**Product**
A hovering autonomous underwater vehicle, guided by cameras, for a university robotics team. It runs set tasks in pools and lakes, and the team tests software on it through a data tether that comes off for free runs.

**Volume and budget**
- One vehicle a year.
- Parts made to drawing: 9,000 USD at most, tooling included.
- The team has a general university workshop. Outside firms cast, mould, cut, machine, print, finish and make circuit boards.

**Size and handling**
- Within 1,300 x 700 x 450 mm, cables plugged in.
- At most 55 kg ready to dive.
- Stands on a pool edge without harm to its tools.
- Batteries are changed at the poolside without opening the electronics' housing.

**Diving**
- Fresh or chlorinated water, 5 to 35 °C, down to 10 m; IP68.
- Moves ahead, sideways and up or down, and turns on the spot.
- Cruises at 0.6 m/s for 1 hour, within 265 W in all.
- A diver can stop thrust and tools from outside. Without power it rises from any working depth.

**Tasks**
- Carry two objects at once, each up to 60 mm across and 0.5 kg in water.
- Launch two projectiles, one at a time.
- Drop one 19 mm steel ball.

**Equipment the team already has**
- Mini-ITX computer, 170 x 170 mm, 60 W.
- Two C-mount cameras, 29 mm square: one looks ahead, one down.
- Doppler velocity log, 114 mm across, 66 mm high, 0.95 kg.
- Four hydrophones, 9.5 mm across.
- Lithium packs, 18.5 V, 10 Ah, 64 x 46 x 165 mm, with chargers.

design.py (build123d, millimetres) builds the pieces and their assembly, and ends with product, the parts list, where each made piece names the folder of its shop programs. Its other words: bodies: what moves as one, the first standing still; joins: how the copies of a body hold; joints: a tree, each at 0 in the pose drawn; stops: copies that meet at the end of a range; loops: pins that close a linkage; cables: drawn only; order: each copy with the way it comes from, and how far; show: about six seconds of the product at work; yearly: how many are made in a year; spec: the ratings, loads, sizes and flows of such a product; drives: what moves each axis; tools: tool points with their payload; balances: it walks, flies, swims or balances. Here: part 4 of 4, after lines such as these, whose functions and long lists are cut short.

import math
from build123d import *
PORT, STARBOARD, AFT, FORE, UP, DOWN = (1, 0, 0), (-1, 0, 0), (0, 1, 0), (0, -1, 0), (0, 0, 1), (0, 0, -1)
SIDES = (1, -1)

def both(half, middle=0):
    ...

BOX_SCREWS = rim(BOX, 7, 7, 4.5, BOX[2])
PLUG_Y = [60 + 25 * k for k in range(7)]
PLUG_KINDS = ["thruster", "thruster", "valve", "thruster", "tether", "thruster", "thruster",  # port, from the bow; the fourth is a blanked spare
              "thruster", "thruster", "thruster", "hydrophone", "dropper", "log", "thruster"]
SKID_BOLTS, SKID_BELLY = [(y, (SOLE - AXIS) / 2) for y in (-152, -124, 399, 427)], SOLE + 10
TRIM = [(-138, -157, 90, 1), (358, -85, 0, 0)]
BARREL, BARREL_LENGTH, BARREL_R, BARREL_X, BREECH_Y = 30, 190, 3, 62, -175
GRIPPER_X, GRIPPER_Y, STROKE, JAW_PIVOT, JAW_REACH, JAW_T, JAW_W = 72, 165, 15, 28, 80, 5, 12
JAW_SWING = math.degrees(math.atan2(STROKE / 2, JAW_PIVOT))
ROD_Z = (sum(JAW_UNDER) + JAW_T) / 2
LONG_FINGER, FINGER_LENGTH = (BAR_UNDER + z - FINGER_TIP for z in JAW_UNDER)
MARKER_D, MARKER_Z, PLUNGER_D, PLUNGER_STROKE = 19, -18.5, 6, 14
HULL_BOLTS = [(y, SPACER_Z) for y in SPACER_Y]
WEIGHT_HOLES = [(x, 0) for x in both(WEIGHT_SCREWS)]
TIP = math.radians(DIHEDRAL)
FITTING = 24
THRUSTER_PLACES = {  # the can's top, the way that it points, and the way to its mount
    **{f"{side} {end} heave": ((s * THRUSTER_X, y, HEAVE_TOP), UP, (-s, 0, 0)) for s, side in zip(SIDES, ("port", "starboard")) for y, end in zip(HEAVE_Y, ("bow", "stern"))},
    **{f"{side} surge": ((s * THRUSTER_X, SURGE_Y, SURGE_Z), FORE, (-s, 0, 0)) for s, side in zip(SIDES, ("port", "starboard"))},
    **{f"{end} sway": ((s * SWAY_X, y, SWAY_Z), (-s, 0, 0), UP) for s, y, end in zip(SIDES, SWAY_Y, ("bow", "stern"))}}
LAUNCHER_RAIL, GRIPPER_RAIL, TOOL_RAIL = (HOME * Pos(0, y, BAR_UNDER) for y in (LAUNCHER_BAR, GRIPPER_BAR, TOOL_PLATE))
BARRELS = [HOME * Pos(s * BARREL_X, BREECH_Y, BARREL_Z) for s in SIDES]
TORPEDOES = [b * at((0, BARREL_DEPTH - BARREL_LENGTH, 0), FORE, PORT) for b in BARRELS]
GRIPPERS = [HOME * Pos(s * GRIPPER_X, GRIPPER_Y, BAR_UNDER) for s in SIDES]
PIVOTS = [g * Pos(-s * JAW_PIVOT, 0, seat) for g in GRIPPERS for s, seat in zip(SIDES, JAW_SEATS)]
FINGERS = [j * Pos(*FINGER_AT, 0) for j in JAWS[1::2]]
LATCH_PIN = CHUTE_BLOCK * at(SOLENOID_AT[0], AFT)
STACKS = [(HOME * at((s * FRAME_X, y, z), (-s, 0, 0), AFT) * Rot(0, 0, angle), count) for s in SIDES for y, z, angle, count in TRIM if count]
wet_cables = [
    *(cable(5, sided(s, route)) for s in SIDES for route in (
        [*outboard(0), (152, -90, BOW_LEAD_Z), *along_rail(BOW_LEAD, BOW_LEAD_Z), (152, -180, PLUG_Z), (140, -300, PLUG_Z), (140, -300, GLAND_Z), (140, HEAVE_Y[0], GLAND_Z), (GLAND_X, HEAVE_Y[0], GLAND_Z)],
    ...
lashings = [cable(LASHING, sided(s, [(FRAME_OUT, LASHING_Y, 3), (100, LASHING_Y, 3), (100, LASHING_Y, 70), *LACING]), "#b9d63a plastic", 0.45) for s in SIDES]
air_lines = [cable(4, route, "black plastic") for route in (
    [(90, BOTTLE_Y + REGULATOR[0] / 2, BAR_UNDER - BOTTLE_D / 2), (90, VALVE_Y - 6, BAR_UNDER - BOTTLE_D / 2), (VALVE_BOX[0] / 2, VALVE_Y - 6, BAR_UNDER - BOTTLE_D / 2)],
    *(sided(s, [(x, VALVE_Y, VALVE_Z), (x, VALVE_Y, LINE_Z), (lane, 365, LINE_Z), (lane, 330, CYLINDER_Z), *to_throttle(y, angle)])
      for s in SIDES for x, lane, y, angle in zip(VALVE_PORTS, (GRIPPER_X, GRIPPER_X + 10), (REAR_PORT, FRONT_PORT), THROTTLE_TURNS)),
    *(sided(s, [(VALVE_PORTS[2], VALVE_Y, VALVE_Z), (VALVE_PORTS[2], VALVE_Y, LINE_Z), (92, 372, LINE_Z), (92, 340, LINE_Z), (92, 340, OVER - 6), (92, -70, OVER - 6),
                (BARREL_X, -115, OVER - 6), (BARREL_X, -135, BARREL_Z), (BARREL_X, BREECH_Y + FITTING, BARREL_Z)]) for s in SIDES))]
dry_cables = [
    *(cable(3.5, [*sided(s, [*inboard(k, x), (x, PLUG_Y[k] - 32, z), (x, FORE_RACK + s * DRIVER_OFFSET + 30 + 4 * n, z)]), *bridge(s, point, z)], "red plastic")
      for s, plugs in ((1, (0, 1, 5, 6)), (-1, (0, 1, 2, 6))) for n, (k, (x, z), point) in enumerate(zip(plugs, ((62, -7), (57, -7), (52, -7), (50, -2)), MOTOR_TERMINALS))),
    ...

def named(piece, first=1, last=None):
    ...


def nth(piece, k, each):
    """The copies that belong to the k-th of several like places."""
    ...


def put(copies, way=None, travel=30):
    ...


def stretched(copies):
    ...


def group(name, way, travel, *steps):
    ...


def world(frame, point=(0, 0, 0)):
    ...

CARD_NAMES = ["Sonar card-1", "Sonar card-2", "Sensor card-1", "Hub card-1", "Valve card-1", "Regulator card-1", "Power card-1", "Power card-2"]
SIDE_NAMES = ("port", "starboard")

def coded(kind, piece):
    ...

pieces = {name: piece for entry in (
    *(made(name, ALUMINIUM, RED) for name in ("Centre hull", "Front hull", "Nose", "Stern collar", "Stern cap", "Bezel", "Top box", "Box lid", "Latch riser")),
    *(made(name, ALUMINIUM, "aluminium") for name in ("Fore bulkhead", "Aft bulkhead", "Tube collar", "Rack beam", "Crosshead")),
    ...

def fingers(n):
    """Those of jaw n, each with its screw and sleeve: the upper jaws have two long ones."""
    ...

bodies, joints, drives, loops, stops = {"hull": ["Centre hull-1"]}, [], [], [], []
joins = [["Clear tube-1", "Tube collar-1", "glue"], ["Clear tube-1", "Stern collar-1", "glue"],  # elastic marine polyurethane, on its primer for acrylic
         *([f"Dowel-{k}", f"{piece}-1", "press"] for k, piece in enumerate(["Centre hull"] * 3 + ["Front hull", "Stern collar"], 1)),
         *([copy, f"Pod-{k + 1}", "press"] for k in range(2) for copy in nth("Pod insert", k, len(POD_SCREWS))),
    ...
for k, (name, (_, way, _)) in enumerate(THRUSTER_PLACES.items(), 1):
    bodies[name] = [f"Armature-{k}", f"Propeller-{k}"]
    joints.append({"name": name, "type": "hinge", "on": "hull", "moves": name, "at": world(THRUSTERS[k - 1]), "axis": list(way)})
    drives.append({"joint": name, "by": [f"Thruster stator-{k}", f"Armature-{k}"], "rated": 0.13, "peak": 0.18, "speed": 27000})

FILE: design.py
for k, side in enumerate(SIDE_NAMES):
    grip, shot = f"{side} gripper", f"{side} torpedo"
    bodies[grip] = [f"{piece}-{k + 1}" for piece in ("Piston rod", "Rod nut", "Crosshead", "Crosshead pin")]
    joints.append({"name": grip, "type": "slide", "on": "hull", "moves": grip, "at": world(GRIPPERS[k], (0, 0, ROD_Z)), "axis": list(FORE), "range": [-STROKE / 2, STROKE / 2]})
    stops += [{"joint": grip, "at": end, "between": [f"Piston rod-{k + 1}", f"Air cylinder-{k + 1}"]} for end in both(STROKE / 2)]
    drives.append({"joint": grip, "by": [f"Air cylinder-{k + 1}", f"Piston rod-{k + 1}"], "rated": 125, "peak": 138, "speed": 50})  # 8 bar on the rod side closes it: 22 N on each jaw; the throttle valves set its speed
    for n, level in enumerate(("upper", "lower"), 2 * k + 1):
        jaw = f"{side} {level} jaw"
        bodies[jaw] = [f"Jaw-{n}", *nth("Jaw bush", n - 1, 2), *(copy for finger in fingers(n) for copy in finger)]
        joins += [*([bush, f"Jaw-{n}", "press"] for bush in nth("Jaw bush", n - 1, 2)), *([sleeve, post, "press"] for post, _, sleeve in fingers(n))]
        joints.append({"name": jaw, "type": "hinge", "on": "hull", "moves": jaw, "at": world(PIVOTS[n - 1]), "axis": list(UP), "range": [-JAW_SWING, JAW_SWING]})
        loops.append({"between": [jaw, grip], "type": "slot", "at": world(GRIPPERS[k], (0, 0, ROD_Z)), "axis": list(UP), "along": list(PORT)})
    bodies[shot] = [f"Torpedo-{k + 1}", f"Torpedo seal-{k + 1}"]
    joints.append({"name": shot, "type": "slide", "on": "hull", "moves": shot, "at": world(TORPEDOES[k]), "axis": list(FORE), "range": [0, 200], "comes_out": True, "holds_by": [f"Torpedo seal-{k + 1}", f"Barrel-{k + 1}"]})

bodies.update({"dropper latch": ["Plunger-1"], "marker": ["Marker-1"]})
joints += [{"name": "dropper latch", "type": "slide", "on": "hull", "moves": "dropper latch", "at": world(LATCH_PIN), "axis": list(FORE), "range": [0, PLUNGER_STROKE]},
           {"name": "marker", "type": "slide", "on": "hull", "moves": "marker", "at": world(GRIPPER_RAIL, (0, 0, MARKER_Z)), "axis": list(DOWN), "range": [0, 50], "comes_out": True, "after": {"dropper latch": PLUNGER_STROKE}, "holds_by": ["Plunger-1", "Marker-1"]}]
stops += [{"joint": "dropper latch", "at": end, "between": ["Plunger-1", "Solenoid-1"]} for end in (0, PLUNGER_STROKE)]
drives.append({"joint": "dropper latch", "by": ["Solenoid-1", "Plunger-1"], "rated": 5, "peak": 8, "speed": 100})


def thruster_unit(k):
    return [f"{piece}-{k + 1}" for piece in ("Thruster case", "Thruster cap", "Thruster gland", "Thruster bail", "Thruster stator", "Thruster seal", "Armature", "Propeller")] + nth("Thruster bearing", k, 2)


def window_steps(k, way):
    return [*(put(f"{piece}-{k + 1}", way) for piece in ("Window seal", "Window", "Window ring", "Bezel")), put(nth("Bezel screw", k, 8), way)]


def latch_steps(k):
    way = (UP, DOWN)[k % 2]
    riser = [put(f"Latch riser-{k - 5}", way)] if k > 5 else []
    return [*riser, put([f"Latch-{k + 1}", f"Keeper-{k + 1}"], way), put(nth("Keeper screw", k, 2) + (nth("Riser screw", k - 6, 2) if riser else nth("Latch screw", k, 2)), way)]


def fitting_steps(seals, fittings, way):
    return [put(named("Port seal", *seals), way), *(put(copies, way, 60) for copies in fittings)]


def power_steps(n, plug, way):
    return [put(f"Power seal-{n}", way), put([f"Power socket-{n}", plug], way, 60)]


def connector_steps(k):
    way, row = (SIDES[k], 0, 0), range(k * len(PLUG_Y), (k + 1) * len(PLUG_Y))
    pairs = [[f"{coded(PLUG_KINDS[n], piece)}-{PLUG_KINDS[:n + 1].count(PLUG_KINDS[n])}" for piece in ("Socket", "Plug")] for n in row]
    return [*power_steps(k + 1, f"Power plug-{k + 1}", way), *fitting_steps((row[0] + 1, row[-1] + 1), pairs, way)]


def gripper_steps(k):
    jaws = [step for n, way, ends in ((2 * k + 1, STARBOARD, (DOWN, UP)), (2 * k + 2, PORT, (UP, DOWN))) for step in group(
        f"jaw {n}", way, 60, put(f"Jaw-{n}"), *map(put, nth("Jaw bush", n - 1, 2), ends), *(put(copy, side, 55) for finger in fingers(n) for copy, side in zip(finger, (DOWN, UP, DOWN))))]
    cylinder = group(f"cylinder {k + 1}", AFT, 70, put([f"Air cylinder-{k + 1}", f"Piston rod-{k + 1}"]), put(f"Cylinder nut-{k + 1}", FORE, 50))
    return group(f"gripper {k + 1}", DOWN, 40, put(f"Gripper body-{k + 1}"), *cylinder, put(f"Rod nut-{k + 1}", FORE, 50), put(f"Crosshead-{k + 1}", FORE, 50),
                 *jaws, put(nth("Jaw pivot", k, 2), DOWN, 35), put(f"Crosshead pin-{k + 1}", DOWN), put(nth("Throttle valve", k, 2), DOWN))


def side_steps(k):
    out, inward, screws = (SIDES[k], 0, 0), (-SIDES[k], 0, 0), len(WEIGHT_HOLES) * len(STACKS) // len(SIDES)
    weights = nth("Trim weight", k, sum(count for *_, count in TRIM))
    trim = [put(nth("Trim screw", k, screws), out, 55), *(put(copy, inward, 50) for copy in weights), put(nth("Trim nut", k, screws), inward)]
    return [put(nth("Hull spacer", k, 3), out), *group(f"side {k + 1}", out, 80, put(f"Side plate-{k + 1}"), *trim), put(nth("Hull screw", k, 3), out, 45)]


def skid_steps(k):
    out, each = (SIDES[k], 0, 0), len(SKID_BOLTS)
    first = 2 * len(HULL_BOLTS) + each * k
    return [put(named("Hull spacer", first + 1, first + each), out), put(f"Skid-{k + 1}", out), put(nth("Skid screw", k, each), out, 45)]


def outrigger_steps(k):
    """Thrusters and pods go on, and come off, the finished frame from outside."""
    out, inward = (SIDES[k], 0, 0), (-SIDES[k], 0, 0)
    thrusters = [step for n in (2 * k, 2 * k + 1, 4 + k) for step in (
        *group(f"thruster {n + 1}", out, 60, put(thruster_unit(n)), put(f"Thruster mount-{n + 1}", inward), put(nth("Thruster screw", n, 4), inward, 60)), put(nth("Mount screw", n, 2), out, 20))]
    lid = group(f"lid {k + 1}", UP, 30, put(f"Pod lid-{k + 1}"), *power_steps(k + 3, f"Angled plug-{k + 1}", UP), *fitting_steps((20 + k,), [f"Relief valve-{k + 1}"], UP), put([f"Power nut-{k + 1}", f"Socket nut-{k + 1}"], DOWN))
    pod = group(f"pod {k + 1}", out, 40, put(f"Pod-{k + 1}"), put(nth("Pod insert", k, 12), UP),
                *group(f"pack {k + 1}", UP, 100, put(f"Battery-{k + 1}"), *(put(copy, way, 60) for copy, way in zip(nth("Battery cradle", k, 2), (AFT, FORE)[::SIDES[k]])),
                       put(nth("Battery pad", k, 2), UP, 60)),
                put(f"Pod seal-{k + 1}", UP), *lid, put(nth("Pod lid screw", k, 12), UP))
    return [*thrusters, *pod, put(nth("Pod washer", k, 2), out), put(nth("Pod screw", k, 2), out, 135)]


def float_steps(k):
    up = (-SIDES[k] * math.sin(TIP), 0, math.cos(TIP))
    return [put(f"Float wing-{k + 1}", (SIDES[k], 0, 0), 60), put(nth("Wing screw", k, 2), (SIDES[k], 0, 0), 15), *(put(f"{layer} float-{k + 1}", up, 40) for layer in ("Lower", "Middle", "Upper")),
            {"put": [*nth("Stack tie", k, 2), f"Long tie-{k + 1}", f"Cross tie-{k + 1}"], "in_place": "tied"}]


order = [
    put("Centre hull-1"), put("Dowel-1", FORE), put(named("Dowel", 2, 3), AFT), *connector_steps(0), *connector_steps(1),
    put("Box foot seal-1", UP), put("Top box-1", UP), put(named("Box screw", 1, 4), UP, 60), put("Attitude sensor-1", UP, 60), put(named("Compass screw", 1, 2), UP, 60),
    put("Box lid seal-1", UP), put("Box lid-1", UP), put(named("Lid screw", 1, len(BOX_SCREWS)), UP),
    *group("fore rack", FORE, 300, put("Fore bulkhead-1"), stretched(named("Hull seal", 3, 6)), put(named("Rack beam", 1, 2), FORE, 40), put(named("Beam screw", 1, 2), AFT),
           put(named("Rack beam", 3, 4), AFT), put(named("Beam screw", 3, 4), FORE), *group("backplane", UP, 30, put("Backplane-1"), put(named("Card socket", 1, 8), UP)), put(named("Board screw", 1, 4), UP),
           put(named("Card guide", 1, 2), UP), put(named("Bracket screw", 1, 4), UP), put(named("Rack beam", 5, 6), AFT), put(named("Beam screw", 5, 6), FORE),
           put(CARD_NAMES, UP, 90), put("Card retainer-1", UP), put(named("Board screw", 5, 8), UP), put(named("Thruster board", 1, 2), UP), put(named("Board screw", 9, 16), UP),
           *group("down camera", UP, 60, put("Down camera bracket-1"), put("Camera-2", UP, 60), put(named("Bracket screw", 7, 8), AFT), put("Down lens-1", DOWN)), put(named("Bracket screw", 9, 12), UP),
           *group("bow camera", FORE, 40, put("Fore guide-1"), put(["Stop relay-1", "Sense fuse-1"], AFT), put(named("Board screw", 17, 18), AFT), put("Fan-1", FORE), put(named("Fan screw", 1, 4), FORE),
                  put("Bow camera arm-1", FORE), put(named("Arm screw", 1, 2), FORE), put("Camera-1", UP), put(named("Bracket screw", 5, 6), DOWN), put("Wide lens-1", FORE)),
           put(named("Beam screw", 7, 8), FORE)),
    *group("aft rack", AFT, 40, put("Aft bulkhead-1"), stretched(named("Hull seal", 7, 8) + named("Tube seal", 1, 2)), put(named("Rack beam", 7, 8), AFT, 40), put(named("Beam screw", 9, 10), FORE)),
    put(named("Beam screw", 11, 14), AFT),
    *group("shelf", UP, 30, put("Computer shelf-1"), put(named("Standoff", 1, 4), UP)), put(named("Shelf screw", 1, 6), UP),
    put(["Computer-1", "Cooler-1", "Cooler fan-1"], UP, 60), put(named("Computer screw", 1, 4), UP),
    *group("drive", AFT, 30, put("Aft guide-1"), put("Drive-1", FORE), put(named("Bracket screw", 13, 16), AFT), put("Fan-2", AFT), put(named("Fan screw", 5, 8), AFT),
           put(["Stern socket-1", "Stern plug-1"], AFT), put("Socket nut-3", FORE)), put(named("Beam screw", 15, 16), AFT),
    *group("clear hull", AFT, 300, put("Clear tube-1"), put("Tube collar-1", FORE), put("Stern collar-1", AFT), put("Dowel-5", AFT)),
    *group("cap", AFT, 60, put("Stern cap-1"), stretched(named("Tube seal", 3, 4)), *fitting_steps((15, 17), [named("Pressure transducer", 1, 3)], FORE), *fitting_steps((18, 19), [["Stop switch-1", "Vacuum plug-1"]], AFT)),
    *group("front", FORE, 460, put("Front hull-1"), put("Dowel-4", FORE), *window_steps(1, DOWN)),
    *group("nose", FORE, 220, put("Nose-1"), stretched(named("Hull seal", 1, 2)), *window_steps(0, FORE)),
    *(step for k in range(8) for step in latch_steps(k)),
    *side_steps(0), *side_steps(1),
    *group("launchers", DOWN, 100, put("Launcher bar-1"), put(named("Barrel", 1, 2), DOWN), put(named("Barrel screw", 1, 4), UP), put(named("Air fitting", 1, 2), AFT),
           *group("hydrophones", DOWN, 30, put("Hydrophone pad-1"), put(named("Hydrophone", 1, 4), UP, 55)), put(named("Pad spacer", 1, 2), DOWN), put(named("Pad washer", 1, 2), DOWN), put(named("Pad screw", 1, 2), DOWN)),
    put(nth("Frame screw", 0, 2), PORT), put(nth("Frame screw", 6, 2), STARBOARD),
    *(step for k, n in ((0, 1), (1, 5)) for step in (*group(f"sway {k + 1}", DOWN, 110, put(f"Sway bar-{k + 1}"), put(thruster_unit(6 + k), DOWN, 70), put(nth("Hanger screw", k, 4), UP)),
                                                     put(nth("Frame screw", n, 2), PORT), put(nth("Frame screw", n + 6, 2), STARBOARD))),
    *group("tools", DOWN, 100, put("Tool plate-1"), put("Air bottle-1", DOWN), *(put([f"Saddle-{k}", f"Saddle liner-{k}"], DOWN, 60) for k in (1, 2)), put(named("Saddle screw", 1, 4), DOWN),
           put(named("Log spacer", 1, 4), DOWN), put(["Velocity log-1", "Log gland-1"], DOWN), put(["Valve box-1", "Valve gland-1"], DOWN), put(named("Log screw", 1, 4) + named("Hanger screw", 19, 20), UP)),
    put(named("Frame screw", 7, 10), PORT), put(named("Frame screw", 19, 22), STARBOARD),
    *group("grippers", DOWN, 100, put("Gripper bar-1"), *gripper_steps(0), *gripper_steps(1),
           *group("dropper", DOWN, 50, put("Dropper-1"), put("Marker-1", DOWN, 40), put(["Solenoid-1", "Plunger-1"], FORE, 40)), put(named("Hanger screw", 9, 18), UP)),
    put(nth("Frame screw", 2, 2), PORT), put(nth("Frame screw", 8, 2), STARBOARD),
    *skid_steps(0), *skid_steps(1), *float_steps(0), *float_steps(1), *outrigger_steps(0), *outrigger_steps(1),
    {"put": [*named("Rail tie", 1, 2), "Bar tie-1"], "in_place": "tied"},
    *(step for k in (1, 2) for step in group(f"torpedo {k}", FORE, 150, put(f"Torpedo-{k}"), stretched([f"Torpedo seal-{k}"])))]


def spin(kind, turns):
    return {name: 360 * turns for name in THRUSTER_PLACES if kind in name}


def grip(travel):
    return {f"{side} gripper": travel for side in SIDE_NAMES}


product = {
    "name": "Hovering autonomous underwater vehicle",
    "yearly": 1,
    "pieces": pieces,
    "bodies": bodies,
    "joins": joins,
    "joints": joints,
    "stops": stops,
    "loops": loops,
    "drives": drives,
    "tools": [{"on": f"Finger-{n}", "at": world(finger, (0, 0, -FINGER_LENGTH / 2)), "payload_kg": 0.5} for n, finger in enumerate(FINGERS, 1)],
    "balances": True,
    # Thruster rail: port pack, 18.5 V, 34 A at full thrust and 47 A with all eight at their peak, 50 A fuse in the pack -> two 60 A power connectors -> stop relay (70 A)
    #   -> two thruster boards (24 A each) -> red leads -> connectors -> thrusters. Port ones hang on the aft board.
    #   Each thruster has a 19 A bridge between an 8 A fuse and a shunt; its controller reads the shunt and holds the motor to 5.9 A.
    # Stop: 12 V -> stern plug -> stop switch -> two relay coils. The stop relay's returns through a transistor on the thruster pack's power card, so that
    #   either cuts the thrusters; that card is fed from the relay's live side through the 2 A sense fuse. The valve card's relay cuts all valves and the dropper,
    #   and the shut-off valve then closes the bottle's line and vents the grippers and the launchers' supply.
    # Computer rail: starboard pack, 18.5 V, 6 A -> two power connectors -> backplane and its 10 A fuse -> power card -> regulator card, with three outputs.
    #   12 V, 6 A of 9: computer (60 W) with its drive, cooler fan, aft fan and both USB cameras (12 W).
    #   12 V, 2 A of 3: fore fan, relay coils, velocity log, valve card -> five valves and the dropper.
    #   5 V, 1 A: hub, sensor and sonar cards, attitude sensor and velocity log's data (hub card), pressure transducers (sensor card), hydrophones (sonar cards).
    # Power cards, valve card and thruster boards make their own 5 V; all cards and both thruster boards share an I2C bus, which the hub card bridges to USB.
    #   Thruster boards and power cards join it through isolating transistors, so it runs on with the stop relay open or a pack unplugged.
    # Tether: data only, its own connector -> the computer's network port. Air: bottle -> 8 bar -> valve box -> through throttle valves two cylinders, and through the launchers' regulator, first set 1 bar above the water, and non-return valves two barrels.
    # Plugs that carry different things do not fit each other's sockets, on the hull and on the backplane.
    "cables": wet_cables + lashings + air_lines + dry_cables,
    "order": order,
    "show": [
        {"move": spin("heave", 3), "seconds": 1, "steady": True},
        {"move": {**spin("heave", 5), **spin("surge", 4)}, "seconds": 1, "steady": True},
        {"move": {**spin("heave", 7), **spin("sway", 4), **grip(STROKE / 2)}, "seconds": 1, "steady": True},
        {"move": {**spin("heave", 9), "port torpedo": 200, "starboard torpedo": 200}, "seconds": 1},
        {"move": {**spin("heave", 11), **grip(-STROKE / 2), "dropper latch": PLUNGER_STROKE}, "seconds": 1},
        {"move": {**spin("heave", 7), **spin("surge", 7), "marker": 50}, "seconds": 1}],
    # With its two trim weights it has 48.0 kg, cables counted, on 50.2 l: it rises with 22 N, against 88 N of heave. Its 6.4 l of rigid foam keep their volume,
    # so without power it rises with as much from 10 m, and it hangs level within 5 degrees.
    # Cruising at 0.6 m/s takes 100 W, steering 30 W and holding its depth 50 W of the thrusters' 185 Wh: 1 hour. The computer's pack gives 85 W.
    "spec": {"grams": 44000, "size": [500, 1140, 367], "volts": 18.5, "watts": 265, "ip": 68, "run_hours": 1,
             "flows": [{"of": "air", "bar": 1, "in": world(barrel, (0, FITTING - 2, 0)), "out": world(barrel, (0, 3 - BARREL_LENGTH, 0)), "open": {f"{side} torpedo": 200}, "bore": 2.4} for side, barrel in zip(SIDE_NAMES, BARRELS)]},
}
